**Hand-over after the visit to the hire company**

They hire machines to vineyards, orchards and greenhouses. They want a self-propelled tracked rotary tiller that one person walks beside and works by hand levers. Hirers get ten minutes' instruction, then run it into stones, roots and posts in mud and dust. We expect 300 a year.

**What it must do**
- Till a strip at least 900 mm wide and 200 mm deep.
- Creep at 0.4 km/h or less, till at up to 1 km/h, and travel at 3.5 km/h or more.
- Climb banks of 30 degrees.
- Press on the soil with no more than 30 kPa on average.
- Need no more than 150 N on any lever.
- Stop everything with one push.
- Let the yard change a single broken blade with hand tools.

**What it must fit**
- Gaps 1.2 m wide, and wires 850 mm above the ground.
- A trailer bed 3.0 m long. Target mass is 750 kg.
- 12 V electrics, to suit their jump packs.

**Engine**

This is settled, because we already buy it: a horizontal single-cylinder diesel, 20.6 kW at 2,200 rpm, about 200 kg. Its 400 mm flywheel is on the left. Four M14 bolts stand on 256 x 288 mm, 182 mm below the crankshaft.

**Money and shop**

Works cost should stay near 6,500 euros. We are a farm-machinery workshop. There is no budget for press tools or moulds, and two fitters build each machine from start to finish.

## Design

## What the ground does to it

- **Climbing.** 750 x 9.81 x sin 30° = 3,680 N. A sprocket of eight 72 mm pitches has a radius of 91.7 mm, so both axles together need 337 N m.
- **One track gripping with the whole weight.** At a friction of 0.9, 0.9 x 750 x 9.81 x 0.0917 = 607 N m. I design each half shaft for 640 N m, because the tracks slip before the engine stalls.
- **A stone under the outermost blade.** The rotor's full torque acts on one tip.
- **Lifting.** Arm, tiller and clinging soil come to about 140 kg (an estimate). At 589 mm that is 810 N m.
- **A post ahead.** At 4.1 km/h 820 kg carries 530 J, and the gear lever and hood meet it first. The model has no bumper; one on the frame's rails has to be added.

## Three choices that set the layout

| Choice | Taken | Rejected, and why |
|---|---|---|
| Track drive | Belt, clutch and gearbox | Hydrostatic: 640 N m at 16 MPa needs a 251 cm³ motor per track, with pumps and cooler. Those bought units would eat the cost aim; gears are our own work. |
| Tiller drive | Slim gear case in the middle | Case at one end: at the same 70 mm thickness it fits the 1.2 m gap, but holds the blades that much further from the trunks on one side. |
| Lift | Hydraulic cylinder | 12 V spindle: about 10 kN over 116 mm in 3 s is 400 W, or some 67 A at half efficiency, most of it from the battery, as the generator gives 15 A. A screw would also hold the tiller down on a stone; a cylinder that only pulls lets it rise. |

The middle case has a price. A strip about 100 mm wide under it is not cut directly, and its nose rides on firm soil.

The engine sits low between the tracks, on M14 holes tapped to its 256 x 288 mm, with the gearbox ahead and the tiller behind. One nine-groove pulley on the flywheel feeds both: three belt ribs run forward and six rearward. The fuel tank stands at the right, so the hood stays at 750 mm.

## Frame and tracks

Two channels, 63 x 40 x 5, stand on two 80 x 50 x 4 cross members that reach out to the track beams. If one end carries half the weight, 150 mm outside the rail, a 750 kg machine gives 3,680 x 150 / 15,550 = 35 N/mm².

Tracks 180 mm wide touch the ground over 885 mm between the outer rollers. Each has four 104 mm rollers, a front sprocket and a rear idler on a screw.

## Six gears from one belt

The belt gives 212/125. Three sliding pairs and two ranges follow, then 65/15 and 50/15. Overall ratios run from 253 to 18.5, which at 2,200 rpm is 0.30 to 4.1 km/h; first high and third low both give 1.1. In the fastest gear 89 x 18.5 = 1,650 N m reaches the axles before losses, against the 337 N m needed.

The main clutch has four faces: 4 x 2,130 N x 0.06 m x 0.3 = 153 N m. Full engine torque at that shaft is 151 N m, so there is almost no margin, and each millimetre of wear costs 11 N m. But the tracks slip first: 664 N m at the axles is 61 N m here in the fastest gear, before losses. How the clutch holds as the linings wear is to be tested.

For steering, each lever slides a pinion outward 11 mm. The first 6.5 mm parts its dogs, and the end of the stroke presses its cone into a brake.

The half shaft is weakest at its 35.2 mm spline neck. There 640 N m gives 75 N/mm² in shear. The sprocket's pull of 6,980 N, 52 mm out, gives 85 N/mm² in bending. Together that is about 155 N/mm², against a yield of about 650 for tempered 42CrMo4. Fatigue at the neck's notch, with the track's own tension added, is still to be calculated.

## Getting power into the soil

Belt 2:1, gears 40/17 and a train of 17, 37, 18, 18 and 27 teeth make 7.47:1. The rotor turns at 294 rpm with 89 x 7.47 = 665 N m before losses.

In the stone case the tip force is 665 / 0.166 = 4,010 N at about 500 mm from the middle, as the outermost tip turns outward. The weakest section is the rotor shaft's 37.8 mm hexagon where it enters the hub: 4,010 x 428 / 5,630 = 305 N/mm² in bending, or 325 with the torque; the shaft's 42CrMo4 yields at about 650. A stone that stops the rotor also draws on the flywheel, until the belt slips: that torque, and fatigue at the hexagon, must be worked out before release. The 48 x 8 tube outside the hub sees 156 N/mm².

There are 24 blades, 13 left and 11 right. Each sits in its own socket with one M10 bolt. Two seals a side, behind a rotating cup, keep soil from the tapered bearings.

The tool lever slackens the belt through a cable and a sprung jockey. A separate dog clutch disconnects the gears.

A straight tool lever with its grip outside the belt guard would stand at about 950 mm with the tiller off, above the wires. This one is short: the end of its grip passes at 636 + 203 = 839 mm. While tilling it lies 16° above level, which leaves 52 mm for the hand over the guard, and it bends rearward, clear of the hood's wall. Tightening the belt takes at most 540 N x 21 mm = 11.3 N m. That is 69 N at the hand, 165 mm out, or about 103 N if friction in the cable adds half (an estimate). With the tiller off the grip stands some 80 mm from the exhaust; whether the pipe needs a heat guard there is to be tested.

The 50/25 cylinder pulls 1,473 mm² x 12 MPa = 17.7 kN. Its shortest lever is 78 mm, at full depth, which gives 1,385 N m against 810.

## Materials and processes without press tools

| Pieces | Material | Process | What it asks of the shape |
|---|---|---|---|
| Frame, arm and gear cases | S235 | Sawn or laser-cut, welded, bored | Flat plates, rolled wraps |
| Gearbox halves | Cast iron | Sand-cast, milled | 1.5° draft, solid bosses |
| Rollers, idlers, tool pulley | Cast iron | Sand-cast, turned | Round hollows |
| Gears, shafts with gears cut on them | 16MnCr5 | Turned, hobbed, case-hardened | Run-out for the hob |
| Half, tool, lay and rotor shafts | 42CrMo4 | Turned, hobbed, ground | Shoulders for bearings |
| Blades | Spring steel | Laser-cut, rolled, hardened | One flat blank |
| Rotor tubes, sockets | S355 | Sawn, welded | Straight tube |
| Hood, decks, guard | DC01, 2 mm | Laser-cut, rolled or folded | Single-curved panels |

The gearbox halves need only sand-casting patterns. A pressed hood would need the dies that the brief rules out.

## Bought parts, wires and hoses

Engine, rubber tracks, belts, bearings, clutch discs, cylinder, pump, valve, tanks and electrics are bought. The stop button is in series with a fuel solenoid that must be energised to run, so a broken wire also stops the engine. The lift hoses pass over the tool belt, so the belt comes off without opening them. Cables work the throttle and the belt jockey.

## Building and mending it

1. Weld the frame and fit the rollers and idlers.
2. Build the gearbox on the bench from its right half, hang it, then fit sprockets and tracks.
3. Fit the arm with its gear cases, then the cylinder.
4. Lower the engine in; fit the travel belt before the steering links.
5. Add jockey, tanks, battery, hood, levers and covers.
6. Fit rotor halves and tiller hood, and last the skid plate.

Each rotor half is held by one cross bolt; the tiller hood, on four bolts, comes off first. The gearbox halves are reamed together, as are the lift crank and its trunnion, so the hire firm must buy these spares in pairs.

## Check against the brief

| Target | Verdict |
|---|---|
| 900 mm wide | Met over all: about 1,010 mm across the blade tips. How well the strip under the case breaks up is to be tested |
| 200 mm deep | Reach met: 248 mm. Missed in one pass through firm soil, where the case grounds at 166 − 84 = 82 mm; deeper takes loose soil or passes set to one side. Before release a tine fixed to the arm, ahead of the case's nose, must break that strip to 200 mm; its pull and its entry into firm soil are to be tested, since the pull lifts an arm that only its weight holds down |
| Speeds | Met: 0.30 km/h at the slowest, 1.1 for tilling, 4.1 for travel |
| 30° bank | Torque met: 369 N m needed at 820 kg, 1,650 there before losses. Grip needs a friction of tan 30° = 0.58, not shown in mud; grip, stability and engine oiling to be tested |
| 30 kPa | Met: 25 kPa, even at 820 kg |
| 150 N at the levers | To be tested; about 120 N estimated for a pivot turn, 103 N for the tool lever and 100 N, before friction, for the clutch |
| One-push stop | Met for the engine and its drives by the stop button, but missed with the clutch out or the gears in neutral, when the machine can still roll on a bank; run-down time to be tested |
| Single blades, hand tools | Met: one bolt and nut |
| 1.2 m gap | Met: 1,090 mm over the tiller hood |
| 850 mm wires | Met: about 840 mm over the tool lever at the top of its swing, and about 790 mm over the raised throttle lever |
| 3.0 m bed | Met: about 2,550 mm with gear lever and arm at their longest |
| 750 kg | Missed: about 820 kg estimated, without the tine, brake and bumper still to be added. Can the hire firm's trailers carry that, or must we seek at least 70 kg in frame and cases? |
| 12 V | Met: battery, starter, solenoids and lamps are all 12 V |
| 300 a year | Served by the processes above; fitters' hours to be tested |
| 6,500 euros | Not costed; own gearbox, welded cases and flat-cut panels serve it, but bought parts and hours must first be added up |

The extra mass also raises the slip torque to 664 N m, 4 % above the half shaft's design load, which must be raised to suit. There is no parking brake and no hold-to-run grip. For untrained hirers that is the first thing I would change. Before release it needs a grip that stops the engine when let go, and a brake that then sets itself, as it must at a push of the stop button or whenever the clutch is out or the gears are in neutral, and holds both tracks on a 30° bank, because a rolling machine can crush someone. At 820 kg that is 369 N m over both axles. What sets the brake, and where the grip lies for someone who changes levers while walking, have to be worked out. The model still has the frame and cases at their full weight, and it lacks the tine, the bumper, the hold-to-run grip and the brake.

design.py (build123d, millimetres) builds the pieces and their assembly, and ends with product, the parts list, where each made piece names the folder of its shop programs. Its other words: bodies: what moves as one, the first standing still; joins: how the copies of a body hold; joints: a tree, each at 0 in the pose drawn; stops: copies that meet at the end of a range; loops: pins that close a linkage; couples: gears, screws, belts and cables; followers: pushed along until they touch; rolls: how it runs on the floor; springs: their two ends; cables: drawn only; order: each copy with the way it comes from, and how far; show: about six seconds of the product at work; along: threaded on before the wire is fixed; digs: goes into the ground; yearly: how many are made in a year; spec: the ratings, loads, sizes and flows of such a product; drives: what moves each axis; tools: tool points with their payload; tolerances: datums, sizes and fits that matter, by piece. Part 1 of 6:

FILE: design.py
"""Tracked orchard cultivator with a centre-drive rotary tiller. x: to its right, y: forward, z: up; y = 0 is the hood's rear wall."""

import math
from collections import defaultdict
from contextlib import contextmanager
from itertools import accumulate, pairwise

from build123d import *


def polar(radius, angle, centre=(0, 0)):
    return centre[0] + radius * math.cos(math.radians(angle)), centre[1] + radius * math.sin(math.radians(angle))


def bearing_to(a, b):
    return math.degrees(math.atan2(b[1] - a[1], b[0] - a[0]))


def seen_from(origin, point):
    return point[0] - origin[0], point[1] - origin[1]


def crossing(a, ra, b, rb):
    """The point that lies ra from a and rb from b, on the left of the line from a to b."""
    d = math.dist(a, b)
    return polar(ra, bearing_to(a, b) + math.degrees(math.acos((ra**2 + d**2 - rb**2) / (2 * ra * d))), a)


def ring_of(count, radius, first=0, centre=(0, 0)):
    return [polar(radius, first + k * 360 / count, centre) for k in range(count)]


# Standard parts and fits
PITCH = {6: 1, 8: 1.25, 10: 1.5, 12: 1.75, 14: 2, 16: 2, 18: 1.5}
CLEAR = {6: 6.6, 8: 9, 10: 11, 12: 13.5, 14: 15.5, 16: 17.5}
HEXAGON = {6: (10, 4, 5.2), 8: (13, 5.3, 6.8), 10: (16, 6.4, 8.4), 12: (18, 7.5, 10.8), 14: (21, 8.8, 12.8), 16: (24, 10, 14.8)}  # flats, head, nut
BEARINGS = {6202: (15, 35, 11), 6204: (20, 47, 14), 6205: (25, 52, 15), 6206: (30, 62, 16), 6207: (35, 72, 17), 6208: (40, 80, 18), 30209: (45, 85, 20.75), "NJ205": (25, 52, 15)}
KEYS = {25: (8, 7, 4), 30: (8, 7, 4)}  # DIN 6885 by shaft: width, height, depth in the shaft
KEY_PLAY = {25: 0.05, 30: 0.09}  # in the hub's keyway; the hubs on 30 slide along their keys (D10)
SPLINE_SHIFT, SPLINE_NECK, SPLINE_PLAY = -0.1, 12, 0.03  # involute splines of module 1, named by their outside; the neck in which the hob runs out; play at each flank
BREATHER = 18  # taper thread M18 x 1.5
RUN, SEAT, HOUSED, TIGHT, FLOAT = 0.06, 0.01, 0.02, 0.04, 0.2  # running play, k5 bearing seat, N7 housing for C3 bearings, press fit, end play
EDGE, BACKLASH = 0.5, 0.15
EDGE_BREAK = 0.3  # cut edges that lie open to the hand are dressed so far before the coat, or their piece is tumbled; drawn sharp
SKIN, HOOP = 2, 6  # body sheet and the plate of its formers
COVER, COVER_HOLE = 6, 7.5  # the serrated screws that hold the covers; all other screws in tapped holes are set in thread locker
WASHERS = {6: (18, 1.6), 8: (28, 3), 12: (44, 4)}  # DIN 9021 and DIN 440: across, thick

# Tracks
TRACK_X, TRACK_W, TRACK_PITCH, TRACK_LINKS, TRACK_T, LUG_H, LUG_STAGGER, GUIDE_H = 405, 180, 72, 38, 20, 20, 9, 18
ROLLER_D, ROLLER_W, ROLLER_YS, IDLER_D = 104, 84, (40, 335, 630, 925), 130
ROLLER_Z = LUG_H + TRACK_T + ROLLER_D / 2
AXLE, IDLER = (1015, 212), (-48, 223)
SPROCKET_TEETH, SPROCKET_T = 8, 20
SPROCKET_R = SPROCKET_TEETH * TRACK_PITCH / math.tau - TRACK_T / 2
TRACK_WHEELS = [(*AXLE, SPROCKET_R), (*IDLER, IDLER_D / 2), (ROLLER_YS[0], ROLLER_Z, ROLLER_D / 2), (ROLLER_YS[-1], ROLLER_Z, ROLLER_D / 2)]
BEAM_W, BEAM_H, BEAM_Y, BEAM_Z, TRACK_PLATE_T, STAY_YS = 100, 50, (50, 900), 148, 6, (110, 190, 700, 780)
WHEEL_SEAT, TREAD_GAP = 23, 27.5  # from a wheel's middle to its bearings and to its treads
WHEEL_BORE, WAIST_DEPTH, WAIST_SLOPE, WAIST_R = 44, GUIDE_H + 3, 0.15, 2.5
GUIDE_Y, SLIDE_Y, FORK_T, JACK_T = (90, 280), (40, 230), 8, 16  # track tensioner

# Frame
CROSS_W, CROSS_H, CROSS_HALF, CROSS_YS, TAIL_YS = 80, 50, 440, (490, 810), (56, 170)
CROSS_Z = BEAM_Z + BEAM_H
RAIL_X, RAIL_W, RAIL_H, RAIL_T, RAIL_Y, END_T = 255, 40, 63, 5, (18, 1362), 10
RAIL_Z = CROSS_Z + CROSS_H
RAIL_TOP, RAIL_MID = RAIL_Z + RAIL_H, RAIL_Z + RAIL_H / 2
FOOT_X, FOOT_Z = RAIL_X - RAIL_W / 2, 365  # where the hood's formers are bolted on
HANGER_SPAN, HANGER_T, HANGER_BOLT = 110, 10, 16
BEARER_XS, BEARER_Y, BEARER_T, ENGINE_BOLT_YS, ENGINE_FOOT = (-98, 158), (450, 870), 20, (560, 848), 16
SKID_T, SKID_HALF, SKID_R, SKID_BAR_T, SKID_BOLT_Y, SKID_BOLT_XS = 4, 140, 12, 15, 1340, (-100, 0, 100)
SKID_LINE = [(CROSS_YS[1] - 20, CROSS_Z - SKID_BAR_T - SKID_T / 2), (853, CROSS_Z - SKID_BAR_T - SKID_T / 2), (925, 61), (1047, 61), (1227, 141), (1309, RAIL_Z - SKID_T / 2), (RAIL_Y[1], RAIL_Z - SKID_T / 2)]

# Engine and belts
CRANK, FLYWHEEL_X, FLYWHEEL_D, PULLEY_BOLT_R, PULLEY_FOOT = (720, 450), (-200, -130), 400, 28, 16
GROOVE_TOP, GROOVE_DEPTH, GROOVE_ANGLE, GROOVE_PITCH, PITCH_DEPTH, BELT_BACK, BELT_RIB = 9.7, 11, 38, 12, 2, 2.5, 8  # ISO 4183, section SPZ
TRAVEL_GROOVES = [-240 + GROOVE_PITCH * k for k in range(3)]
TOOL_GROOVES = [-330 + GROOVE_PITCH * k for k in range(6)]
ENGINE_PULLEY_D, CLUTCH_PULLEY_D, TOOL_PULLEY_D, ROLLER_BACK_D = 129, 216, 254, 90  # outside diameters; the last is of the rollers on the belts' backs
PULLEY_END, TOOL_PULLEY_X, TOOL_HUB_END, PULLEY_SPIGOT = -340, -256, -282, 32
TENSIONER, TENSIONER_SLOT, TENSIONER_SPAN, TENSIONER_FOOT = (950, 519), (470, 570), (-250, -206), 905  # on the travel belt's slack side
GUIDE_R, GUIDE_ANGLES, GUIDE_D, GUIDE_T, GUIDE_L = 77, (262, 90), 10, 6, 90  # two pins that push the slack tool belt off the engine's pulley
GUIDE_BOLTS = [(CRANK[0] + way * 20, 348) for way in (-1, 1)]
PUMP_AT, PUMP_X, PUMP_BOLTS = (700, 410), 185, 45
AIR_AT, EXHAUST_AT, EXHAUST_D, EXHAUST_WALL, EXHAUST_Y = (385, 540), (40, 688), 45, 2.5, 60
EXHAUST_PATH, EXHAUST_RISE, EXHAUST_TIP = [46, (62, 68), 3], 4, [3, (45, 68), 3]
EXHAUST_CLAMP, EXHAUST_LUGS = (23, EXHAUST_AT[1] + 38), 8  # the screw across the silencer's slit outlet

# Gearbox: three speeds and reverse in two ranges. Pairs are (module, driver, follower)
FIRST, SECOND, THIRD, REVERSE = (2.5, 19, 53), (2.5, 29, 43), (2.5, 41, 31), (2.5, 19, 24)
LOW, HIGH, CENTRE, FINAL, PINION_SHIFT = (2.5, 17, 63), (2.5, 40, 40), (3, 15, 65), (4, 15, 50), 0.3
TOOL_GEARS = (4, 17, 40)


def centres(pair):
    return pair[0] * (pair[1] + pair[2]) / 2


STEER = polar(centres(FINAL), 20, AXLE)
RANGE = polar(centres(CENTRE), 90, STEER)
COUNTER = polar(centres(LOW), 30, RANGE)
INPUT = polar(centres(FIRST), 85, COUNTER)
REVERSER = crossing(COUNTER, centres((REVERSE[0], REVERSE[2], FIRST[2])), INPUT, centres((FIRST[0], FIRST[1], REVERSE[1])))
ROOM_X, CASE_WALL, CASE_FACE, CASE_FLANGE, CASE_DRAFT, CASE_RIM = 130, 8, 148, 12, 1.5, 34
SHOULDER_X = 131
BEARING_END = SHOULDER_X + BEARINGS[6205][2]
GEAR_W, SHIFT, RANGE_W, RANGE_SHIFT = 14, 15, 18, 38
FIRST_X, SECOND_X, THIRD_X, LOW_X, HIGH_X = -85, -69, -9, 20, 94  # left faces of the fixed gears
GROOVE_D, GROOVE_W, COLLAR_D, SHIFT_FORK_T, FORK_HUB = 42, 9.8, 60, 9.4, (30, 25)
FIRST_GROOVE, SPEED_GROOVE, RANGE_GROOVE = FIRST_X - SHIFT - GROOVE_W / 2, SECOND_X + SHIFT + 22, LOW_X + 27  # in neutral, neutral and low
CENTRE_HALF, DOG_H, DOG_D, DOGS, DOG_ANGLE = 14, 7, 52, 3, 45
DOG_LAG = -DOG_ANGLE - 1  # of the centre wheel's dogs behind the pinions', when it drives forward
DOG_X, FINAL_X, CONE_X, CONE_D, CONE_ANGLE, STEER_TRAVEL, SPRING_X, SPRING_SEAT_T = 22, (34, 66), (94, 112), 88, 7, 11, 95, 3
STEER_D, SPIGOT_D, CAP_D, CAP_T, CAP_BOLT_R, FLANGE_T, FLANGE_BOLT_R = 36, 88, 86, 8, 35, 12, 62
BRAKE_SPIGOT, BRAKE_D, BRAKE_T, BRAKE_BOLT_R = 100, 138, 10, 60
INPUT_SPLINE, AXLE_SPLINE, TOOL_SPLINE, LAY_SPLINE, ROTOR_SPLINE = 25, 40, 30, 40, 52
AXLE_SEATS = (100, 335)  # shoulders of the half shaft
AXLE_OUT = AXLE_SEATS[1] + BEARINGS[6208][2]
ROD_D, CLIP_D, CLIP_T, STOP_PIN, DETENT_X, DETENT_R, PLUNGER_L = 16, 12, 1.3, (4, 30), 100, 9.5, 32
NEEDLES, DIMPLE = (16, 22, 16), (8, 6)  # HK1616; the drill whose point makes a detent's dimple, and the radius at which the point stops
LEVER_SHAFT, LEVER_SHAFT_D, LEVER_HUB_D, STEER_ARM, STEER_YS, STEER_HUB = (-345, 481), 20, 28, 32, (1125, 1052), 73  # left track, right track
STEER_ROD_D, STEER_FORK_T, RANGE_ARM_T = 24, 16, 10
ROD_SEALS = {ROD_D: (22, 4), STEER_ROD_D: (32, 5)}  # outside and width, by rail
LINK_W, LINK_T, LINK_LAP, LINK_BOLT_XS = 30, 8, (-300, -258), (-290, -270)  # with the links off, the travel belt passes the ends of the steering rails
STEER_RODS = [(y - 17, LEVER_SHAFT[1] + way * STEER_ARM) for y, way in zip(STEER_YS, (1, -1))]
STEER_THROW, STEER_OVERRUN = 25, 10  # of the pin on a steering lever's crank; what a rail has to spare in its seals for the fork's give and the brake's wear
STEER_SWING = math.degrees(math.asin(STEER_TRAVEL / STEER_THROW))
RANGE_ROD, RANGE_END, RANGE_KNOB = (1070, 480), -CASE_FACE - RANGE_SHIFT, (1290, 655)
GATE_Y, GATE_ZS, GEAR_POST, GEAR_FINGER, GEAR_HANDLE_Z, GEAR_POST_Z = 1290, (325, 351), (-190, 1352), 59.5, 420, 306
FINGER_T, FINGER_NECK, GATE_T, GATE_AT, GATE_HALF, GATE_SLOT, GATE_SCREW = 16, 8, 5, 41.5, 24, 18, 22  # the last three from the post
GEAR_SWING, FINGER_PLAY = math.degrees(math.asin(SHIFT / GEAR_FINGER)), 0.3
GEAR_HEADING, GEAR_HANDLE_PATH = 140, [60, (20, 40), 235]
CASE_ROOM = [(*AXLE, 112), (*STEER, 103), (GATE_Y, GATE_ZS[0], 24), (GATE_Y, GATE_ZS[1], 24), (*INPUT, 62), (*STEER_RODS[0], 24), (*STEER_RODS[1], 24)]
DETENTS = [((GATE_Y, GATE_ZS[0]), 0), ((GATE_Y, GATE_ZS[1]), 0), (RANGE_ROD, 130)]
PLUGS, CASE_SCREWS = [(1030, 122), (1062, 400)], 16  # drain and oil level
VENT = (70, INPUT[0], INPUT[1] + 72)  # filler and breather
CLUTCH_X, LINING_D, DISC_T, DISC_HUB, MIDDLE_T, PRESSURE_T, PLATE_D = (-250, -206), (100, 140), 7, 11, 8, 12, 180
CLUTCH_STEP, CLUTCH_STUD_R, CLUTCH_STUDS, SPIDER_X, SPIDER_T, SPIDER_HUB, CLUTCH_NOSE, BUTTON_T = -176, 78, 6, -291, 8, 22, 10, 8
CAM, CAM_D, CAM_L, CAM_STUD_D, CAM_THROW, CAM_PIN_D = (-355.6, 565), 56, 32, 20, 18, 10
CAM_REST, CAM_SWING, CLUTCH_LEAN, CLUTCH_REACH = -54, 57, 70, 180  # at the end of its swing the pin is 8 degrees past dead centre, and the clutch stays out
CAM_PINS = [polar(CAM_THROW, CAM_REST + turn, CAM) for turn in (0, CAM_SWING)]
CLUTCH_SWING = math.degrees(math.asin(CAM_THROW / math.dist(CAM, LEVER_SHAFT))) + 90 - bearing_to(LEVER_SHAFT, CAM)
LEVER_LEAN, LEVER_PATH, LEVER_D = 24, [83, (28, 30), 166], 12

# Tool drive and arm; u runs along the arm toward the rotor, v upward
PIVOT, ARM_RISE, LIFT_RANGE = (-175, 458), 4.4, 71
ARM_HALF, ARM_T, ARM_WRAP, ARM_TOP, ARM_NOSE, ARM_JOINT, JOINT_T = 65, 12, 6, 106, 76, 205, 12
ARM_ROOM = [(22, ARM_TOP - 48, 48), (0, 0, ARM_NOSE), (ARM_JOINT + 60, -38, ARM_NOSE)]
JOINT_BOLTS = [(x, v) for x in (-54, 54) for v in (-128, 134)]
LID_BOLTS, LID_VENT = [(u, x) for u in (38, 114, 188) for x in (-45, 45)], (128, 18)
LAY_U, LAY_SEAT, LAY_CAP_D, LAY_BOLT_R = centres(TOOL_GEARS), 66, 74, 46
TOOL_GEAR_X, TOOL_DOG_X, TOOL_DOG_W, TOOL_GROOVE_X, TOOL_TRAVEL, TOOL_SEATS = (-60, -30), -27, 20, -5, 10, (-220, -ARM_HALF)
TOOL_DOG_LEAD = (40, 4)  # how far round, and how deep, the pinion's jaws are backed off on the side from which the dogs come
SHIFTER_U, SHIFTER_V, SHIFTER_BOSS, SHIFTER_PATH = 84, 63, 20, [30, (20, 35), 195]
FRICTION_H = 1.5  # each of the two disc springs under the shifter's head, pressed down from 2.15
SHIFTER_SWING = math.degrees(math.asin(TOOL_TRAVEL / SHIFTER_U))
JOURNAL_D, JOURNAL_X, BUSH_D, BRACKET_X, BRACKET_T, TAIL_T = 80, 96, 90, 100, 20, 10
BRACKET_BOLTS = [(-85, 490), (-85, 400), (-25, 445)]
TRAIN_MODULE, TRAIN_TEETH, TRAIN_W = 5, (17, 37, 18, 18, 27), 40  # from the lay shaft over three idlers to the rotor
TRAIN_US = list(accumulate((centres((TRAIN_MODULE, a, b)) for a, b in pairwise(TRAIN_TEETH)), initial=LAY_U))
ARM_LENGTH = TRAIN_US[-1]
IDLER_RIB, IDLER_SPACER, IDLER_HEAD = 3.6, 8, (34, 3)  # between an idler's bearings; beside them; of its pin
DRIVE_HALF, DRIVE_T, DRIVE_MOUTH, DRIVE_NOSE, DRIVE_WRAP, DRIVE_RIM = 25, 10, 103, 76, 5, 3
DRIVE_PLUGS = [(262, -92), (268, -45)]  # drain and oil level
ROTOR_SEAT, ROTOR_COLLAR, ROTOR_BOLT_R, ROTOR_SPIGOT, ROTOR_SEAL_X, ROTOR_NOSE = 27, 4, 63, 100, 53, 72
CRANK_X, CRANK_T, LIFT_CRANK, LIFT_CRANK_AT, CRANK_BOLT_R, ANCHOR, RAM_PIN_D, CLEVIS_W = 160, 20, 100, 47, 33, (195, 470), 20, 44
CRANK_DOWELS = ring_of(3, CRANK_BOLT_R, 30)
CLEVIS_PLAY = 1  # at each side of the ram's anchor and crank, whose plate is left as rolled
RAM_PIN = polar(LIFT_CRANK, LIFT_CRANK_AT, PIVOT)
RAM_LENGTH = math.dist(ANCHOR, RAM_PIN)
RAM_STROKE = math.dist(ANCHOR, polar(LIFT_CRANK, LIFT_CRANK_AT + LIFT_RANGE, PIVOT)) - RAM_LENGTH
# The tool lever's cable draws the spring lever back, whose spring lifts the jockey into the belt's slack side
JOCKEY_PIVOT, JOCKEY_SWING, JOCKEY_X, JOCKEY_HUB, POST_T, SPRING_PIVOT, SPRING_SWING = (360, 425), 29, -234, (26, 32), 8, (190, 335), 43
JOCKEY, JOCKEY_FOOT, SPRING_EYE = polar(125, 10, JOCKEY_PIVOT), polar(125, -28, JOCKEY_PIVOT), polar(63, 111, SPRING_PIVOT)
JOCKEY_HOOKS, HOOK_SEAT, JOCKEY_STOP = [polar(130, 111, SPRING_PIVOT), polar(90, 120, JOCKEY_PIVOT)], 1.6, (130, 396)  # the spring's eyes; how far its wire lies off their middles; the seat of the cable's sheath
SPRING_ENDS = [Vector(JOCKEY_X + POST_T / 2, *polar(HOOK_SEAT, bearing_to(a, b), a)) for a, b in (JOCKEY_HOOKS, JOCKEY_HOOKS[::-1])]
TOOL_LEVER, TOOL_LEVER_Y, TOOL_LEVER_SWING, TOOL_LEVER_RISE, TOOL_STOP_R = (-120, 636), -46, 110, 16, 22  # let down, the lever still rises so far, for the hand's room over the guard
TOOL_CABLE_EYE, TOOL_CABLE_OUT, LEVER_STOP_R, LEVER_STOP_AT = polar(52, 127), 21, 110, -65  # let down, the lever holds the cable 12 degrees past dead centre
ADJUSTER_OUT = 12
BLOCK_BOLTS, TOOL_PIVOT_D = (-18, 18), 20


def on_arm(u, v):
    return polar(v, 90 - ARM_RISE, polar(u, 180 - ARM_RISE, PIVOT))


# Tiller
ROTOR = on_arm(ARM_LENGTH, 0)
ROTOR_D, ROTOR_WALL, ROTOR_HEX, ROTOR_END, HUB_D, HUB_X, HUB_SOCKET_X, HUB_BOLT_X = 48, 8, 38, 490, 60, (72, 160), 142, 130
SOCKET_W, SOCKET_H, SOCKET_WALL, SOCKET_END, BLADE_BOLT_R = 40, 15, 4, 72, 52
BLADE_T, BLADE_SHANK, BLADE_R, BLADE_SWEEP, BLADE_W, BLADE_CURL, BLADE_CURL_R, BLADE_TAIL, BLADE_BEVEL, BLADE_LAND = 6, 31, 62, 80, 48, 60, 48, 22, 25, 1.5
BLADES = [(-470, 100, -1), (-470, 308, 1), (-430, 25, -1), (-390, 195, -1), (-355, 268, 1), (-335, 130, -1), (-290, 45, 1), (-245, 312, 1),
          (-205, 110, -1), (-170, 20, 1), (-111, 194, -1), (-95, 275, 1),
          (110, 270, -1), (170, 25, 1), (190, 125, -1), (240, 215, -1), (265, 335, 1), (300, 275, 1), (300, 60, -1), (350, 150, 1),
          (385, 258, -1), (405, 40, -1), (435, 221, 1), (470, 110, -1)]  # x, angle, the side that the tip turns to
COWL, COWL_R, COWL_T, COWL_HALF, COWL_SPAN, COWL_SLOT = (-750, 474), 228, 3, 545, (-32, 96), 34
COWL_BEAM, COWL_BEAM_HALF, COWL_BEAM_AT, COWL_BOLTS, LUG_T = 35, 320, 50, [on_arm(320, 60), on_arm(320, -40)], 6
KNUCKLE_D, KNUCKLE_L, FLAP_HINGE_X, FLAP_SPRING_L, FLAP_W, FLAP_AT, FLAP_HEEL = 16, 34, 300, 26, 110, 155, 2.2
FLAP_PIN = polar(COWL_R + KNUCKLE_D / 2, COWL_SPAN[1], COWL)

# Bodywork
HOOD_HALF, HOOD_TOP, HOOD_FRONT, HOOD_R, HOOD_HEM, LID_HALF, LID_SEAM, VISOR_L = 270, 750, 1380, 62, 603, 203, 840, 60
DECK_X, DECK_Z, DECK_REAR, DECK_R, DECK_SEAM, BOX_BOTTOM, BOX_NOSE = -490, 612, -27, 80, 590, 342, (1150, 378)
HATCH, PORT = (-52, 132, 445, 750), (0, 172, 100)
HINGE_YS, LATCH_YS, LATCH_X, LATCH_PIVOT_H = (85, 388, 710, 980, 1290), (178, 632, 925, 1270), -140, 13
WALL_SCREWS = [(-205, 731), (0, 731), (205, 731), (-250, 634), (-58, 634), (100, 634), (250, 634)]
LIP_X, LIP_BEND, LIP_L, EXHAUST_WINDOW = -62, 50, 64, (14, 108, 657, 719)
FRONT_SCREWS = [(-120, 733), (120, 733), (248, 590), (-248, 590), (-465, 550), (-465, 400)]
LAMP_THREAD, GROMMET_D, KNOB_THREAD = 60, 12, 22  # M60 x 2; the grommet's hole; the thread's length under a ball knob
LAMP_X, LAMP_Z, LAMP_D, LOUVRE_ZS, LOUVRE_L, GEAR_WINDOW = 192, 668, 62, (418, 480, 542), 215, (-266, -192, 400, 470)
ANGLE_W, ANGLE_T, ANGLE_REAR, LEDGE_W, LEDGE_T, LEDGE_FRONT, DECK_BEARER_YS = 40, 6, 55, 25, 6, 1110, (85, DECK_SEAM)
DECK_SCREWS = [(DECK_X + 18, y) for y in (85, 265, 560, 620, 815, 1025, 1180, 1335)] + [(-284, y) for y in (275, 560, 615, 1088)]
SIDE_SCREWS = [(y, 585) for y in (645, 875, 1105, 1355)]
WALL_STAY_YS, WALL_STAY_Z, WALL_STAY_T, WALL_STAY_H = (250, 645, 865), 362, 12, 24  # the first carries the wall's rib, and the others its two lower screws
WALL_STAY_TOP, LOW_SCREWS = WALL_STAY_Z + WALL_STAY_H / 2, [(y, WALL_STAY_Z) for y in WALL_STAY_YS[1:]]
RIB_BOLT_X, RIB_W, RIB_T, RIB_FRONT, GUSSET_BOLT_X = -435, 30, 5, 620, -385
POCKET, STEER_SLOT_X, LIFT_LEVER, LIFT_SLOT = (-430, -290, 1245, 1360), -462, (-408, 470, 545), 63  # the slot's ends take the hand's force off the valve
VALVE_BOLTS = [(y, z) for y in (455, 625) for z in (395, 505)]
KEEPER_D, KEEPER_AT, KEEPER_TIP, KEEPER_TOP, KEEPER_SEAT = 6, (181, 458), (-262, 542), 536, 70  # its inner end lies under the tool belt's upper strand
KEEPER_PATH = [83, (90, 10), KEEPER_TIP[1] - KEEPER_AT[1] - 20, (-90, 10), 143, (-90, 10), KEEPER_TOP - KEEPER_AT[1] - 10]
SWITCHES, THROTTLE_AT, THROTTLE_PIVOT = {"Key switch": 885, "Stop button": 945, "Light switch": 1010}, (520, 664), 46
SWITCH_Z, SWITCH_D, THROTTLE_HOLE = 668, 16, (625, 628)
GUARD_X, GUARD_R, GUARD_FLANGE, GUARD_FOOT, GUARD_BOLT_X, GUARD_BOLT_ZS = (-350, -145), 152, 44, 372, -374, (395, 497, 592)
TRAY_X, TRAY_Y, TRAY_Z, TRAY_T, FENDER_Z, FENDER_X, FENDER_BOLT_XS = (184, 452), (236, 424), 351, 6, 600, (272, 460), (305, 425)
TRAY_WALL_X, FENDER_DROP = FENDER_X[0] + 4, 20
BATTERY, BATTERY_AT, BATTERY_BOLTS, BATTERY_ROD = (242, 175, 190), (318, 330), 124.5, 210  # case L2
TANK_X, TANK_Y, TANK_Z, TANK_BOLT_YS, TANK_BOLT_Z = (275, 395), (890, 1310), (365, 620), (865, 1335), 560
OIL_TANK, OIL_CAP, OIL_TANK_BOLTS = (POST_T - RAIL_X, -85, 170, 370, 545, 700), (-150, 270), [(y, z) for y in (205, 270) for z in (625, 670)]
FUSE_BOX_AT, FUSE_BOX_BOLTS = (345, 470), 52

LID_SWINGS = {"rear lid": 202.8, "front lid": 200}  # until they lie on the air cleaner and the fuel cap

# Outlines and features that the pieces share

def facing_up(edges):
    face = Face(Wire(edges))
    return face if face.normal_at().Z > 0 else -face


def outline(points):
    return facing_up([Edge.make_line(a, b) for a, b in zip(points, points[1:] + points[:1])])


def oblong(x0, x1, y0, y1, radius=0):
    return band([(x0 + radius, y0 + radius, radius), (x1 - radius, y0 + radius, radius), (x1 - radius, y1 - radius, radius), (x0 + radius, y1 - radius, radius)])


def disc(d, centre=(0, 0)):
    return Face(Wire.make_circle(d / 2, Plane((*centre, 0))))


def wraps(circles):
    """For each circle (x, y, r), taken anticlockwise: the angle at which a band meets it and how far it wraps. A negative r is a wheel outside the band."""
    leave = [bearing_to(a, b) - math.degrees(math.acos((a[2] - b[2]) / math.dist(a[:2], b[:2]))) for a, b in zip(circles, circles[1:] + circles[:1])]
    return [(start, (end - start) % 360 if c[2] >= 0 else -((start - end) % 360)) for c, start, end in zip(circles, leave[-1:] + leave, leave)]


def band_edges(circles, grow=0):
    arcs = [[polar(c[2] + grow, start + part * sweep, c) for part in (0, 0.5, 1)] for c, (start, sweep) in zip(circles, wraps(circles))]
    edges = []
    for arc, following in zip(arcs, arcs[1:] + arcs[:1]):
        if math.dist(arc[0], arc[1]) > 1e-3:
            edges.append(Edge.make_three_point_arc(*arc))
        edges.append(Edge.make_line(arc[2], following[0]))
    return edges


def band(circles, grow=0):
    """The face inside a band drawn tight round circles."""
    return facing_up(band_edges(circles, grow))


def stations(circles, count, teeth=(), grow=0):
    """count places (point, outward angle, wheel) along a band; on the first wheels they fall one to each of its teeth."""
    runs = []
    for k, (c, (start, sweep)) in enumerate(zip(circles, wraps(circles))):
        following = circles[(k + 1) % len(circles)]
        runs.append((k, True, start, sweep, math.radians(sweep) * (c[2] + grow)))
        runs.append((k, False, start + sweep, 0, math.dist(polar(c[2], start + sweep, c), polar(following[2], start + sweep, following))))
    geared = [sweep * teeth[k] / 360 if curved and k < len(teeth) else 0 for k, curved, _, sweep, _ in runs]
    pitch = sum(run[4] for run, links in zip(runs, geared) if not links) / (count - sum(geared))
    found, passed = [], 0
    for (k, curved, start, sweep, length), links in zip(runs, geared):
        links = links or length / pitch
        while len(found) + 0.5 < passed + links:
            part = (len(found) + 0.5 - passed) / links
            point = polar(circles[k][2] + grow, start + part * sweep, circles[k])
            found.append((point if curved else polar(part * length, start + 90, point), start + part * sweep, k if curved else None))
        passed += links
    return found


def trail(start, heading, moves, side=0, middle=0):
    """Edges along moves, each a length or a bend (angle to the left, radius), side to the left of the line; also the end and its heading."""
    edges = []
    for move in moves:
        if isinstance(move, tuple):
            angle, hand = move[0], math.copysign(1, move[0])
            radius = move[1] + middle
            centre = polar(radius, heading + 90 * hand, start)
            edges.append(Edge.make_three_point_arc(*(polar(radius - side * hand, heading - 90 * hand + part * angle, centre) for part in (0, 0.5, 1))))
            start, heading = polar(radius, heading - 90 * hand + angle, centre), heading + angle
        else:
            end = polar(move, heading, start)
            edges.append(Edge.make_line(polar(side, heading + 90, start), polar(side, heading + 90, end)))
            start = end
    return edges, start, heading


def strip(start, heading, t, moves):
    """The edge view of bent sheet: its middle line follows moves, whose radii are inside radii."""
    left, end, last = trail(start, heading, moves, t / 2, t / 2)
    ends = [Edge.make_line(polar(t / 2, way + 90, point), polar(t / 2, way - 90, point)) for point, way in ((start, heading), (end, last))]
    return facing_up([ends[0], *left, ends[1], *trail(start, heading, moves, -t / 2, t / 2)[0]])


def turned(start, outside, inside=(), edge=EDGE):
    """Half section on XZ from steps (diameter, end) or cones (diameter, end, last diameter); square outer corners get a lead-in chamfer."""
    def run(steps):
        ends = [start] + [step[1] for step in steps]
        return [point for z, step in zip(ends, steps) for point in ((step[0] / 2, z), (step[2 if len(step) > 2 else 0] / 2, step[1]))]
    loop = run(outside) + run(inside or [(0, outside[-1][1])])[::-1]
    loop = [Vector(p) for p, q in zip(loop, loop[1:] + loop[:1]) if math.dist(p, q) > 1e-6]
    points = []
    for before, corner, after in zip(loop[-1:] + loop, loop, loop[1:] + loop[:1]):
        come, go = corner - before, after - corner
        shortest = min(come.length, go.length)
        if corner.X > 0 and shortest >= 1 and come.normalized().cross(go.normalized()).Z > 0.99:
            points += [corner - come.normalized() * min(edge, 0.3 * shortest), corner + go.normalized() * min(edge, 0.3 * shortest)]
        else:
            points.append(corner)
    return Plane.XZ * outline(points)


def tube(w, h, wall):
    return oblong(-w / 2, w / 2, -h / 2, h / 2, 2 * wall).cut(oblong(wall - w / 2, w / 2 - wall, wall - h / 2, h / 2 - wall, wall))


def tip_d(module, teeth, shift=0):
    return module * (teeth + 2 + 2 * shift)


def tooth_gaps(module, teeth, z, shift=0):
    """The gaps that a 20 degree hob leaves, at height z; a tooth stands on +X."""
    r, nose, slope = module * teeth / 2, 0.3 * module, math.tan(math.radians(20))
    half, deep = math.pi * module / 4 + BACKLASH / 2, (1.25 - shift) * module - nose
    corner = half - (1.25 * module - nose) * slope - nose / math.cos(math.radians(20))

    def rolled(depth, across, on_hob):
        return polar(math.hypot(r - depth, across), math.degrees(math.atan2(across, r - depth) - (across - on_hob) / r))

    flank = [rolled(deep + nose * math.sin(a), deep / math.tan(a) + nose * math.cos(a), corner + nose * math.cos(a)) for a in map(math.radians, (90, 62, 42, 30))]
    top = r * math.sin(math.radians(20)) ** 2 - math.sin(math.radians(20)) * math.sqrt((tip_d(module, teeth, shift) / 2 + 0.3) ** 2 - (r * math.cos(math.radians(20))) ** 2)
    low = min(deep, 0.6 * r * math.sin(math.radians(20)) ** 2)
    flank += [rolled(d, d / slope, half - (d + shift * module) * slope) for d in (low + (top - low) * k / 4 for k in range(5))]
    other = [(x, -y) for x, y in flank]
    beyond = (math.hypot(*flank[-1]) + module, 0)
    gap = facing_up([Edge.make_line(other[0], flank[0]), Edge.make_spline([Vector(p) for p in flank]), Edge.make_line(flank[-1], beyond), Edge.make_line(beyond, other[-1]), Edge.make_spline([Vector(p) for p in other])])
    return [Pos(0, 0, z) * Rot(0, 0, (k + 0.5) * 360 / teeth) * gap for k in range(teeth)]


def cut_teeth(module, teeth, start, width, shift=0):
    extrude(tooth_gaps(module, teeth, start, shift), width, mode=Mode.SUBTRACT)


def spline_sizes(d):
    """Tip, neck and the hub's bore."""
    return tip_d(1, d - 2, SPLINE_SHIFT), d - 4.8, d - 3.8


def cut_spline(d, start, end):
    cut_teeth(1, d - 2, start, end - start, SPLINE_SHIFT)


def spline_broach(d):
    """The broach's outline: straight flanks that touch the shaft's teeth on the pitch circle."""
    tip, _, bore = spline_sizes(d)
    r, half = d / 2 - 1, math.pi / 4 + SPLINE_SHIFT * math.tan(math.radians(20)) - BACKLASH / 2 + SPLINE_PLAY
    slope = math.tan(math.radians(20) - half / r)
    flank = [(x, half - (x - r) * slope) for x in (bore / 2 - 0.15, tip / 2 + SPLINE_PLAY)]
    tooth = [(x, -y) for x, y in flank] + flank[::-1]
    return [polar(math.hypot(*p), bearing_to((0, 0), p) + k * 360 / (d - 2)) for k in range(d - 2) for p in tooth]


def spline_hub(d):
    cut_out(outline(spline_broach(d)))


def dog_gaps(first):
    """From and to which angle the gaps between dogs reach; the first dog stands at first."""
    return [(first + k * 360 / DOGS + DOG_ANGLE / 2, first + (k + 1) * 360 / DOGS - DOG_ANGLE / 2) for k in range(DOGS)]


def cut_dogs(first, start, depth):
    for a, b in dog_gaps(first):
        cut_out(outline([polar(STEER_D / 4, a), polar(DOG_D, a), polar(DOG_D, b), polar(STEER_D / 4, b)]), start, depth)


def holes(points, d):
    with Locations(*points):
        Hole(d / 2)


def cut_out(face, start=-500, depth=2000):
    extrude(Pos(0, 0, start) * face, depth, dir=(0, 0, 1), mode=Mode.SUBTRACT)


def block(x0, x1, y0, y1, z0, z1, radius=0, mode=Mode.ADD):
    extrude(Pos(0, 0, z0) * oblong(x0, x1, y0, y1, radius), z1 - z0, mode=mode)


def rod(start, end, d, mode=Mode.ADD):
    way = Vector(end) - Vector(start)
    extrude(Plane(start, z_dir=way) * disc(d), way.length, mode=mode)


def tapped(mouth, inward, d, depth):
    """A blind tapped hole: the thread, the drill three pitches further, and its point."""
    core, drilled = d - PITCH[d], depth + 3 * PITCH[d]
    section = outline([(0, 0), (d / 2, 0), (d / 2, depth), (core / 2, depth), (core / 2, drilled), (0, drilled + 0.3 * core)])
    revolve(Plane(mouth, z_dir=inward).location * (Plane.XZ * section), Axis(mouth, inward), mode=Mode.SUBTRACT)


def drilled(mouth, inward, d, depth):
    revolve(Plane(mouth, z_dir=inward).location * (Plane.XZ * outline([(0, 0), (d / 2, 0), (d / 2, depth), (0, depth + 0.3 * d)])), Axis(mouth, inward), mode=Mode.SUBTRACT)


def key_outline(d, length):
    return band([(KEYS[d][0] / 2 - length / 2, 0, KEYS[d][0] / 2), (length / 2 - KEYS[d][0] / 2, 0, KEYS[d][0] / 2)])


def key_seat(d, middle, length):
    extrude(Plane((d / 2 - KEYS[d][2], 0, middle), x_dir=(0, 0, 1), z_dir=(1, 0, 0)) * key_outline(d, length), KEYS[d][2] + 1, mode=Mode.SUBTRACT)


def keyway_size(d):
    return KEYS[d][0] + KEY_PLAY[d], d / 2 + KEYS[d][1] - KEYS[d][2] + 0.3


def keyway(d):
    width, reach = keyway_size(d)
    cut_out(oblong(0, reach, -width / 2, width / 2))


def flats(across, start, end):
    for way in (-1, 1):
        block(-40, 40, *sorted((way * across / 2, way * 40)), start, end, mode=Mode.SUBTRACT)


def groove_width(depth):
    return GROOVE_TOP - 2 * depth * math.tan(math.radians(GROOVE_ANGLE / 2))


def vee_grooves(d, places):
    top, floor, root = GROOVE_TOP / 2, groove_width(GROOVE_DEPTH) / 2, d - 2 * GROOVE_DEPTH
    return [step for x in places for step in ((d, x - top), (d, x - floor, root), (root, x + floor), (root, x + top, d))]


def arc_slot(radius, start, end, width):
    ends = [polar(radius, a) for a in (start, end)]
    return strip(ends[0], start + 90, width, [(end - start, radius - width / 2)]).fuse(*(disc(width, p) for p in ends))


def bent_rod(d, moves, wall=0):
    with BuildPart() as part:
        sweep(Plane.YZ * (disc(d).cut(disc(d - 2 * wall)) if wall else disc(d)), Wire(trail((0, 0), 0, moves)[0]))
    return part.part


def sleeve(outer, bore, length, edge=EDGE):
    with BuildPart() as part:
        revolve(turned(0, [(outer, length)], [(bore, length)], edge), Axis.Z)
    return part.part


def sawn(section, length):
    with BuildPart() as part:
        extrude(section, length, dir=(0, 0, 1))
    return part.part


def around(origin, circles):
    return [(*seen_from(origin, c), c[2]) for c in circles]


# Standard parts

def hexagon(across):
    return outline(ring_of(6, across / math.sqrt(3)))


def make_bolt(d, length):
    across, head, _ = HEXAGON[d]
    with BuildPart() as part:
        extrude(hexagon(across), head)
        revolve(turned(0, [(1.2 * across, 0.82 * head), (1.2 * across, head, 0.96 * across)], edge=0.01), Axis.Z, mode=Mode.INTERSECT)
        revolve(turned(-length, [(d - 1.2, 0.6 - length, d), (d, 0)], edge=0.01), Axis.Z)
    return part.part


def make_socket_screw(d, length):
    with BuildPart() as part:
        revolve(turned(-length, [(d, 0), (HEXAGON[d][0], d)]), Axis.Z)
        cut_out(hexagon(d - 2), d / 2, d)
    return part.part


def make_nut(d, height=None):
    with BuildPart() as part:
        extrude(hexagon(HEXAGON[d][0]), height or HEXAGON[d][2])
        Hole(d / 2)
    return part.part


def make_lock_nut(d):
    """ISO 7040"""
    across, _, height = HEXAGON[d]
    with BuildPart() as part:
        extrude(hexagon(across), height)
        revolve(turned(height, [(0.94 * across, height + 0.3 * d, 0.8 * across)], edge=0.01), Axis.Z)
        Hole(d / 2)
    return part.part


def make_cover_screw():
    """DIN 6921 M6x10"""
    with BuildPart() as part:
        revolve(turned(-10, [(COVER, 0), (14.2, 1.1), (14.2, 2, 10)], edge=0.01), Axis.Z)
        extrude(hexagon(HEXAGON[COVER][0]), 6.6)
    return part.part


def make_sealing_ring():
    return sawn(disc(18).cut(disc(12.2)), 1.5)


def make_panel_nut():
    return make_nut(SWITCH_D, 8)


def make_dowel(d, length):
    with BuildPart() as part:
        revolve(turned(0, [(d, length)], edge=d / 10), Axis.Z)
    return part.part


def make_bearing(number, ring):
    bore, outer, width = BEARINGS[number]
    race = bore + 0.32 * (outer - bore)
    return sleeve(race, bore, width, 0.6) if ring == "inner" else sleeve(outer, race + 0.6, width, 0.6)


def make_seal(bore, outer, width):
    heel = min(2, width / 4)
    with BuildPart() as part:
        revolve(turned(0, [(outer + 0.2, width)], [(bore + heel, heel), (bore + heel, width - heel, bore - 0.4), (bore - 0.4, width, bore + heel)]), Axis.Z)
    return part.part


def make_needle_bearing():
    bore, outer, width = NEEDLES
    return sleeve(outer + HOUSED, bore + 0.02, width)


def make_set_screw():
    """ISO 4026 M8x8"""
    with BuildPart() as part:
        revolve(turned(-8, [(5.5, -6.75, 8), (8, 0)], edge=0.01), Axis.Z)
        cut_out(hexagon(4), -3, 3)
    return part.part


def make_breather():
    with BuildPart() as part:
        revolve(turned(-10, [(BREATHER, 2), (20, 10), (16, 24), (20, 44), (12, 56), (24, 64)], [(6, 54), (0, 64)]), Axis.Z)
        extrude(Pos(0, 0, 2) * hexagon(22).cut(disc(10)), 8)
        rod((-12, 0, 50), (12, 0, 50), 3, Mode.SUBTRACT)
    return part.part


def make_key(d, length):
    return sawn(key_outline(d, length), KEYS[d][1])


def make_clip():
    with BuildPart() as part:
        extrude(disc(23).cut(disc(CLIP_D)), CLIP_T)
        cut_out(outline([(0, -5), (12, -7), (12, 7), (0, 5)]))
    return part.part


def make_circlip():
    with BuildPart() as part:
        extrude(disc(36).cut(disc(28.6)), 1.5)
        cut_out(oblong(0, 20, -2, 2))
    return part.part


def make_o_ring():
    with BuildPart() as part:
        Torus(7, 1)
    return part.part


def make_washer(d):
    return sawn(disc(WASHERS[d][0]).cut(disc(CLEAR[d])), WASHERS[d][1])


# Frame and running gear

def make_frame_rail():
    with BuildPart() as part:
        block(-RAIL_H / 2, RAIL_H / 2, 0, RAIL_W, 0, RAIL_Y[1] - RAIL_Y[0])
        cut_out(oblong(RAIL_T - RAIL_H / 2, RAIL_H / 2 - RAIL_T, RAIL_T, RAIL_W))
        for z in (AXLE[0] - RAIL_Y[0] + way * HANGER_SPAN / 2 for way in (-1, 1)):
            rod((0, 0, z), (0, RAIL_T, z), CLEAR[HANGER_BOLT], Mode.SUBTRACT)
        rod((-RAIL_H, RAIL_X - FOOT_X, SKID_BOLT_Y - RAIL_Y[0]), (RAIL_H, RAIL_X - FOOT_X, SKID_BOLT_Y - RAIL_Y[0]), CLEAR[10], Mode.SUBTRACT)
    return part.part


def make_skid_bar():
    with BuildPart() as part:
        block(-SKID_HALF, SKID_HALF, -20, 20, 0, SKID_BAR_T, 3)
        holes([(x, 0) for x in SKID_BOLT_XS], 10)
    return part.part


def make_skid_plate():
    """Lies under and ahead of the gearbox."""
    headings = [bearing_to(a, b) for a, b in pairwise(SKID_LINE)]
    turns = [b - a for a, b in pairwise(headings)]
    setbacks = [0, *((SKID_R + SKID_T / 2) * math.tan(math.radians(abs(turn)) / 2) for turn in turns), 0]
    runs = [math.dist(*ends) - sum(back) for ends, back in zip(pairwise(SKID_LINE), pairwise(setbacks))]
    moves = [runs[0], *(move for turn, run in zip(turns, runs[1:]) for move in ((turn, SKID_R), run))]
    with BuildPart() as part:
        extrude(Plane.YZ * strip(SKID_LINE[0], 0, SKID_T, moves), SKID_HALF, both=True)
        block(5 - RAIL_X, RAIL_X - 5, SKID_BOLT_Y - 18, RAIL_Y[1], RAIL_Z - SKID_T, RAIL_Z, 4)
        holes([(x, CROSS_YS[1]) for x in SKID_BOLT_XS] + [(way * FOOT_X, SKID_BOLT_Y) for way in (-1, 1)], CLEAR[10])
    return part.part


def make_wall_stay():
    """Reaches over the track to the side wall; its top is on y = 0."""
    reach, root = WALL_IN + RAIL_X, RAIL_Z + 14 - WALL_STAY_TOP
    with BuildPart() as part:
        extrude(outline([(0, root), (0, 0), (reach, 0), (reach, -WALL_STAY_H), (-50, -WALL_STAY_H), (-20, root)]), WALL_STAY_T)
        tapped((reach, -WALL_STAY_H / 2, WALL_STAY_T / 2), (1, 0, 0), COVER, 12)
        tapped((RIB_BOLT_X + RAIL_X, 0, WALL_STAY_T / 2), (0, -1, 0), COVER, 13)
    return part.part


def make_guide_lug():
    with BuildPart() as part:
        block(-35, 35, RAIL_TOP - GUIDE_BOLTS[0][1], 14, 0, POST_T, 3)
        holes([(y - CRANK[0], 0) for y, _ in GUIDE_BOLTS], 8)
    return part.part


def make_cross_member():
    return sawn(tube(CROSS_W, CROSS_H, 4), 2 * CROSS_HALF)


def make_tail_member():
    return sawn(tube(CROSS_W, CROSS_H, 4), 2 * RAIL_X)


def make_track_beam():
    return sawn(tube(BEAM_W, BEAM_H, 4), BEAM_Y[1] - BEAM_Y[0])


def make_track_plate():
    with BuildPart() as part:
        extrude(band([(ROLLER_YS[0], 0, 36), (ROLLER_YS[-1], 0, 36), (ROLLER_YS[-1] - 10, 62, 15), (ROLLER_YS[0] + 10, 62, 15)]), TRACK_PLATE_T)
        holes([(y, 0) for y in ROLLER_YS], CLEAR[16])
        holes([(y, 0) for y in STAY_YS], CLEAR[10])
    return part.part


def make_rail_end():
    with BuildPart() as part:
        block(-RAIL_W / 2, RAIL_W / 2, RAIL_Z - FOOT_Z, 20, 0, END_T, 2)
        Hole(10 / 2)
    return part.part


def make_engine_bearer():
    with BuildPart() as part:
        block(-25, 25, 0, BEARER_Y[1] - BEARER_Y[0], 0, BEARER_T)
        holes([(0, y - BEARER_Y[0]) for y in ENGINE_BOLT_YS], 14)
    return part.part


def make_tail_plate():
    with BuildPart() as part:
        extrude(band(around(PIVOT, [(RAIL_Y[0], RAIL_Z, 0), (TAIL_YS[1] + CROSS_W / 2, RAIL_Z, 0), (TAIL_YS[1] + 20, RAIL_Z + 30, 15), (*BRACKET_BOLTS[2], 45), (*BRACKET_BOLTS[0], 22), (*BRACKET_BOLTS[1], 22)])), TAIL_T)
        holes([seen_from(PIVOT, p) for p in BRACKET_BOLTS], CLEAR[12])
        holes([seen_from(PIVOT, (50, 325))], 70)
    return part.part


def make_ram_anchor():
    upright = [(TAIL_YS[1] - 32, RAIL_Z, 0), (TAIL_YS[1] + 32, RAIL_Z, 0), (*ANCHOR, 22)]
    gusset = [(TAIL_YS[0] - 32, RAIL_Z, 0), (TAIL_YS[1] + 32, RAIL_Z, 0), (ANCHOR[0] - 8, ANCHOR[1] - 48, 20)]
    with BuildPart() as part:
        extrude([band(around(ANCHOR, upright)), band(around(ANCHOR, gusset))], CRANK_T)
        Hole(RAM_PIN_D / 2)
    return part.part


def make_jockey_post():
    """Carries the belt jockey, its spring lever and the oil tank."""
    rear, front = JOCKEY_STOP[0] - 15, JOCKEY_PIVOT[0] + 30
    corners = [(rear, RAIL_TOP), (front, RAIL_TOP), (front, JOCKEY_PIVOT[1] + 60), (OIL_TANK_BOLTS[-1][0] + 25, 690), (OIL_TANK_BOLTS[0][0] - 20, 690), (rear, JOCKEY_STOP[1] + 25)]
    with BuildPart() as part:
        extrude(outline([seen_from(JOCKEY_PIVOT, p) for p in corners]), POST_T)
        cut_out(oblong(-165, -45, -45, 120, 20))
        holes([(0, 0), seen_from(JOCKEY_PIVOT, SPRING_PIVOT)], ROD_D + 0.2)
        holes([seen_from(JOCKEY_PIVOT, p) for p in OIL_TANK_BOLTS], CLEAR[8])
    return part.part


def make_jockey_stud():
    length = POST_T + JOCKEY_HUB[1] + 2 * FLOAT
    with BuildPart() as part:
        revolve(turned(0, [(ROD_D - 0.1, length)]), Axis.Z)
        tapped((0, 0, length), (0, 0, -1), 8, 16)
    return part.part


def make_jockey_cable_stop():
    foot = POST_T / 2 - RAIL_X - JOCKEY_X
    with BuildPart() as part:
        extrude(band([(foot, 15, 0), (foot, -15, 0), (0, 0, 11)]), POST_T)
        Hole(8 / 2)
    return part.part


def make_tensioner_post():
    """Leans forward, so that the roller's end bolt clears the flywheel all along the slot."""
    low, high = (z - TENSIONER[1] for z in TENSIONER_SLOT)
    (y, knee), half = seen_from(TENSIONER, (TENSIONER_FOOT, RAIL_TOP)), 22
    with BuildPart() as part:
        block(y - half, y + half, RAIL_Z + 5 - TENSIONER[1], knee, 0, POST_T)
        extrude(band([(y - half, knee, 0), (y + half, knee, 0), (0, low, half), (0, high, half)]), POST_T)
        cut_out(band([(0, low, CLEAR[8] / 2), (0, high, CLEAR[8] / 2)]))
    return part.part


def make_tank_post():
    with BuildPart() as part:
        block(-20, 20, RAIL_TOP - TANK_BOLT_Z, 25, 0, END_T)
        holes([(0, 0), (0, -150)], 10)
    return part.part


def make_tray_riser():
    return sawn(tube(RAIL_W, TRAY_Z - RAIL_TOP, 3), TRAY_Y[1] - TRAY_Y[0] - 30)


def make_battery_tray():
    half = (TRAY_Y[1] - TRAY_Y[0]) / 2
    with BuildPart() as part:
        block(TRAY_WALL_X, TRAY_X[1], -half, half, 0, TRAY_T)
        block(TRAY_X[0], TRAY_WALL_X, 20 - half, half - 20, 0, TRAY_T)
        holes([(BATTERY_AT[0] + way * BATTERY_BOLTS, 0) for way in (-1, 1)], 6)
    return part.part


def make_battery_wall():
    """Stands on the tray and carries the fender; the rear one takes the fuse box."""
    with BuildPart() as part:
        block(TRAY_WALL_X, TRAY_X[1], TRAY_Z + TRAY_T - FENDER_Z, -SKIN - 4, 0, TRAY_T)
        holes([(FUSE_BOX_AT[0] + way * FUSE_BOX_BOLTS, FUSE_BOX_AT[1] - FENDER_Z) for way in (-1, 1)], 6)
        holes([(x, -FENDER_DROP) for x in FENDER_BOLT_XS], COVER)
    return part.part


def make_battery_rod():
    with BuildPart() as part:
        revolve(turned(-BATTERY_ROD, [(6, 0)]), Axis.Z)
    return part.part


def make_battery_bar():
    with BuildPart() as part:
        block(-BATTERY_BOLTS - 10, BATTERY_BOLTS + 10, -13, 13, 0, 4, 4)
        holes([(way * BATTERY_BOLTS, 0) for way in (-1, 1)], CLEAR[6])
    return part.part


def make_gear_lever_lug():
    web = RAIL_T - RAIL_X - GEAR_POST[0]
    with BuildPart() as part:
        extrude(band([(web, -55, 0), (0, -GATE_SCREW, 12), (0, 0, 12), (web, 6, 0)]), 8)
        Hole(CLEAR[10] / 2)
        holes([(0, -GATE_SCREW)], CLEAR[6])
    return part.part


def make_tension_guide():
    return sawn(tube(50, 50, 4.5), GUIDE_Y[1] - GUIDE_Y[0])


def make_tension_plate():
    with BuildPart() as part:
        block(-25, 25, -25, 25, 0, JACK_T, 3)
        Hole(16 / 2)
    return part.part


def make_tension_slide():
    return sawn(oblong(-20, 20, -20, 20, 5), SLIDE_Y[1] - SLIDE_Y[0])

def make_idler_fork():
    r = 10
    leg = SLIDE_Y[0] - IDLER[0] - FORK_T - r
    with BuildPart() as part:
        extrude(strip((BEAM_W / 2 + FORK_T / 2, -24), 90, FORK_T, [leg + 24, (90, r), BEAM_W - 2 * r, (90, r), leg + 24]), 24, both=True)
        rod((-BEAM_W, 0, 0), (BEAM_W, 0, 0), CLEAR[16], Mode.SUBTRACT)
    return part.part


def track_wheel(d):
    """Two treads that straddle the track's guide lugs."""
    half, seat, waist, tread = ROLLER_W / 2, BEARINGS[6205][1], d - 2 * WAIST_DEPTH, TREAD_GAP + WAIST_SLOPE * WAIST_DEPTH
    outside = [(d, -tread), (d, -TREAD_GAP, waist), (waist, TREAD_GAP), (waist, tread, d), (d, half)]
    with BuildPart() as part:
        revolve(turned(-half, outside, [(seat, -WHEEL_SEAT), (WHEEL_BORE, WHEEL_SEAT), (seat, half)], 1), Axis.Z)
        fillet(part.edges().filter_by(GeomType.CIRCLE).filter_by(lambda e: abs(e.radius - waist / 2) < 0.01), WAIST_R)
    return part.part


def make_track_roller():
    return track_wheel(ROLLER_D)


def make_track_idler():
    return track_wheel(IDLER_D)


def make_wheel_axle():
    half = BEAM_W / 2
    with BuildPart() as part:
        revolve(turned(-half, [(25 + SEAT, -WHEEL_SEAT), (30, WHEEL_SEAT), (25 + SEAT, half)]), Axis.Z)
        for way in (-1, 1):
            tapped((0, 0, way * half), (0, 0, -way), 16, 28)
    return part.part


def make_dirt_cap():
    length = BEAM_W / 2 - WHEEL_SEAT - BEARINGS[6205][2]
    with BuildPart() as part:
        revolve(turned(0, [(32, 1), (51, 5), (60, length)], [(25.2, length)]), Axis.Z)
    return part.part


def make_plate_stay():
    with BuildPart() as part:
        revolve(turned(-BEAM_W / 2, [(20, BEAM_W / 2)]), Axis.Z)
        for way in (-1, 1):
            tapped((0, 0, way * BEAM_W / 2), (0, 0, -way), 10, 18)
    return part.part


TRACK_STATIONS = stations(TRACK_WHEELS, TRACK_LINKS, [SPROCKET_TEETH], TRACK_T / 2)


def make_rubber_track():
    wheels, half = around(AXLE, TRACK_WHEELS), TRACK_W / 2
    cores = stations(wheels, 2 * TRACK_LINKS, [2 * SPROCKET_TEETH], TRACK_T / 2)
    lugs, guides = [], []
    for (a, first, _), (b, second, _) in zip(cores[1::2], cores[2::2] + cores[:1]):
        angle = first + ((second - first + 180) % 360 - 180) / 2
        core = Pos((a[0] + b[0]) / 2, (a[1] + b[1]) / 2) * Rot(0, 0, angle)
        for way in (-1, 1):
            sections = [Plane.YZ.offset(x) * oblong(way * LUG_STAGGER - w, way * LUG_STAGGER + w, *sorted((way * z0, way * z1))) for x, w, z0, z1 in ((3, 25, 14, 88), (TRACK_T / 2 + LUG_H + 4, 12, 24, 74))]
            lugs.append(core * Solid.make_loft([s.outer_wire() for s in sections], True))
            guides.append(core * Pos(0, 0, way * 20 - 6) * Solid.extrude(outline([(-6, -14), (-6, 14), (2 - TRACK_T / 2 - GUIDE_H, 6), (2 - TRACK_T / 2 - GUIDE_H, -6)]), (0, 0, 12)))
    with BuildPart() as part:
        extrude(band(wheels, TRACK_T).cut(band(wheels)), half, dir=(0, 0, 1), both=True)
        add(lugs + guides)
        extrude(band(wheels, TRACK_T + LUG_H), half + 1, both=True, mode=Mode.INTERSECT)
        extrude([Pos(*seen_from(AXLE, p)) * Rot(0, 0, a) * oblong(-16, 13, -15, 15) for p, a, _ in TRACK_STATIONS], 12, both=True, mode=Mode.SUBTRACT)
    return part.part


def make_sprocket_rim():
    with BuildPart() as part:
        extrude(disc(2 * SPROCKET_R), SPROCKET_T)
        extrude([Rot(0, 0, k * 360 / SPROCKET_TEETH) * band([(SPROCKET_R - 12, 0, 14), (SPROCKET_R + 10, 0, 7)]) for k in range(SPROCKET_TEETH)], SPROCKET_T)
        Hole(60.3 / 2)
        holes(ring_of(4, 56, 22.5), 22)
    return part.part


def make_sprocket_hub():
    rim, end = TRACK_X - SPROCKET_T / 2 - AXLE_OUT, SPROCKET_END - AXLE_OUT
    with BuildPart() as part:
        revolve(turned(0, [(50, 1), (55, 16), (70, rim), (60, end)], [(spline_sizes(AXLE_SPLINE)[2], end)]), Axis.Z)
        spline_hub(AXLE_SPLINE)
    return part.part


SPROCKET_END = TRACK_X + SPROCKET_T / 2 + 7
AXLE_IN = AXLE_SEATS[0] - BEARINGS[6208][2]
HALF_SHAFT_SPLINES = [(FINAL_X[0] + 1, AXLE_IN - SPLINE_NECK), (AXLE_OUT + SPLINE_NECK, SPROCKET_END - 1)]


def make_half_shaft():
    (inner, outer), (tip, neck, _) = HALF_SHAFT_SPLINES, spline_sizes(AXLE_SPLINE)
    steps = [(tip, inner[1]), (neck, AXLE_IN), (40 + SEAT, AXLE_SEATS[0]), (47, AXLE_SEATS[1]), (40 + SEAT, AXLE_OUT), (neck, outer[0]), (tip, outer[1])]
    with BuildPart() as part:
        revolve(turned(inner[0], steps), Axis.Z)
        for span in HALF_SHAFT_SPLINES:
            cut_spline(AXLE_SPLINE, *span)
        tapped((0, 0, inner[0]), (0, 0, 1), 12, 24)
        tapped((0, 0, outer[1]), (0, 0, -1), 12, 24)
    return part.part


def make_axle_tube():
    seat, end = BEARINGS[6208][1] - HOUSED, AXLE_OUT + 13
    with BuildPart() as part:
        revolve(turned(AXLE_IN - 1, [(SPIGOT_D - RUN, CASE_FACE + 24), (68, AXLE_SEATS[1] - 20), (SPIGOT_D - RUN, end)], [(seat, AXLE_SEATS[0]), (54, AXLE_SEATS[1]), (seat, end)]), Axis.Z)
    return part.part


def make_tube_flange():
    with BuildPart() as part:
        extrude(band([(*p, 14.5) for p in ring_of(4, FLANGE_BOLT_R, 45)]), FLANGE_T)
        Hole(SPIGOT_D / 2 + 0.1)
        holes(ring_of(4, FLANGE_BOLT_R, 45), CLEAR[12])
    return part.part


def make_axle_hanger():
    bolts = [(way * HANGER_SPAN / 2, RAIL_MID - AXLE[1]) for way in (1, -1)]
    with BuildPart() as part:
        extrude(band([(-46, 0, 0), (46, 0, 0), *((*p, 1.5 * HANGER_BOLT) for p in bolts)]), HANGER_T)
        Hole(68 / 2)
        holes(bolts, CLEAR[HANGER_BOLT])
    return part.part


# Gearbox: its joints are sealed with compound. Filled to the level plug, it dips the counter shaft's gears. Sliding gears run on feather keys in place of splines

FLANGE_SPIN = bearing_to(AXLE, STEER)
CASE_HOLES = [p for p, _, _ in stations(CASE_ROOM, CASE_SCREWS + 2, grow=CASE_RIM - 10)]
CASE_DOWELS = CASE_HOLES[::CASE_SCREWS // 2 + 1]
CASE_BOLTS = [p for p in CASE_HOLES if p not in CASE_DOWELS]
CASE_RODS = [RANGE_ROD, *((GATE_Y, z) for z in GATE_ZS)]
RAIL_HOLES = {ROD_D: CASE_RODS, STEER_ROD_D: STEER_RODS}
STEER_END = SHOULDER_X + BEARINGS[6206][2]
CASE_LEAN = math.tan(math.radians(CASE_DRAFT))
CASE_PADS = [(AXLE, 78), (STEER, 78), (RANGE, 47), (COUNTER, 47), (INPUT, 47), (REVERSER, 22), *((p, 22) for p in STEER_RODS), *((p, 19) for p in CASE_RODS), *((p, 18) for p in PLUGS)]
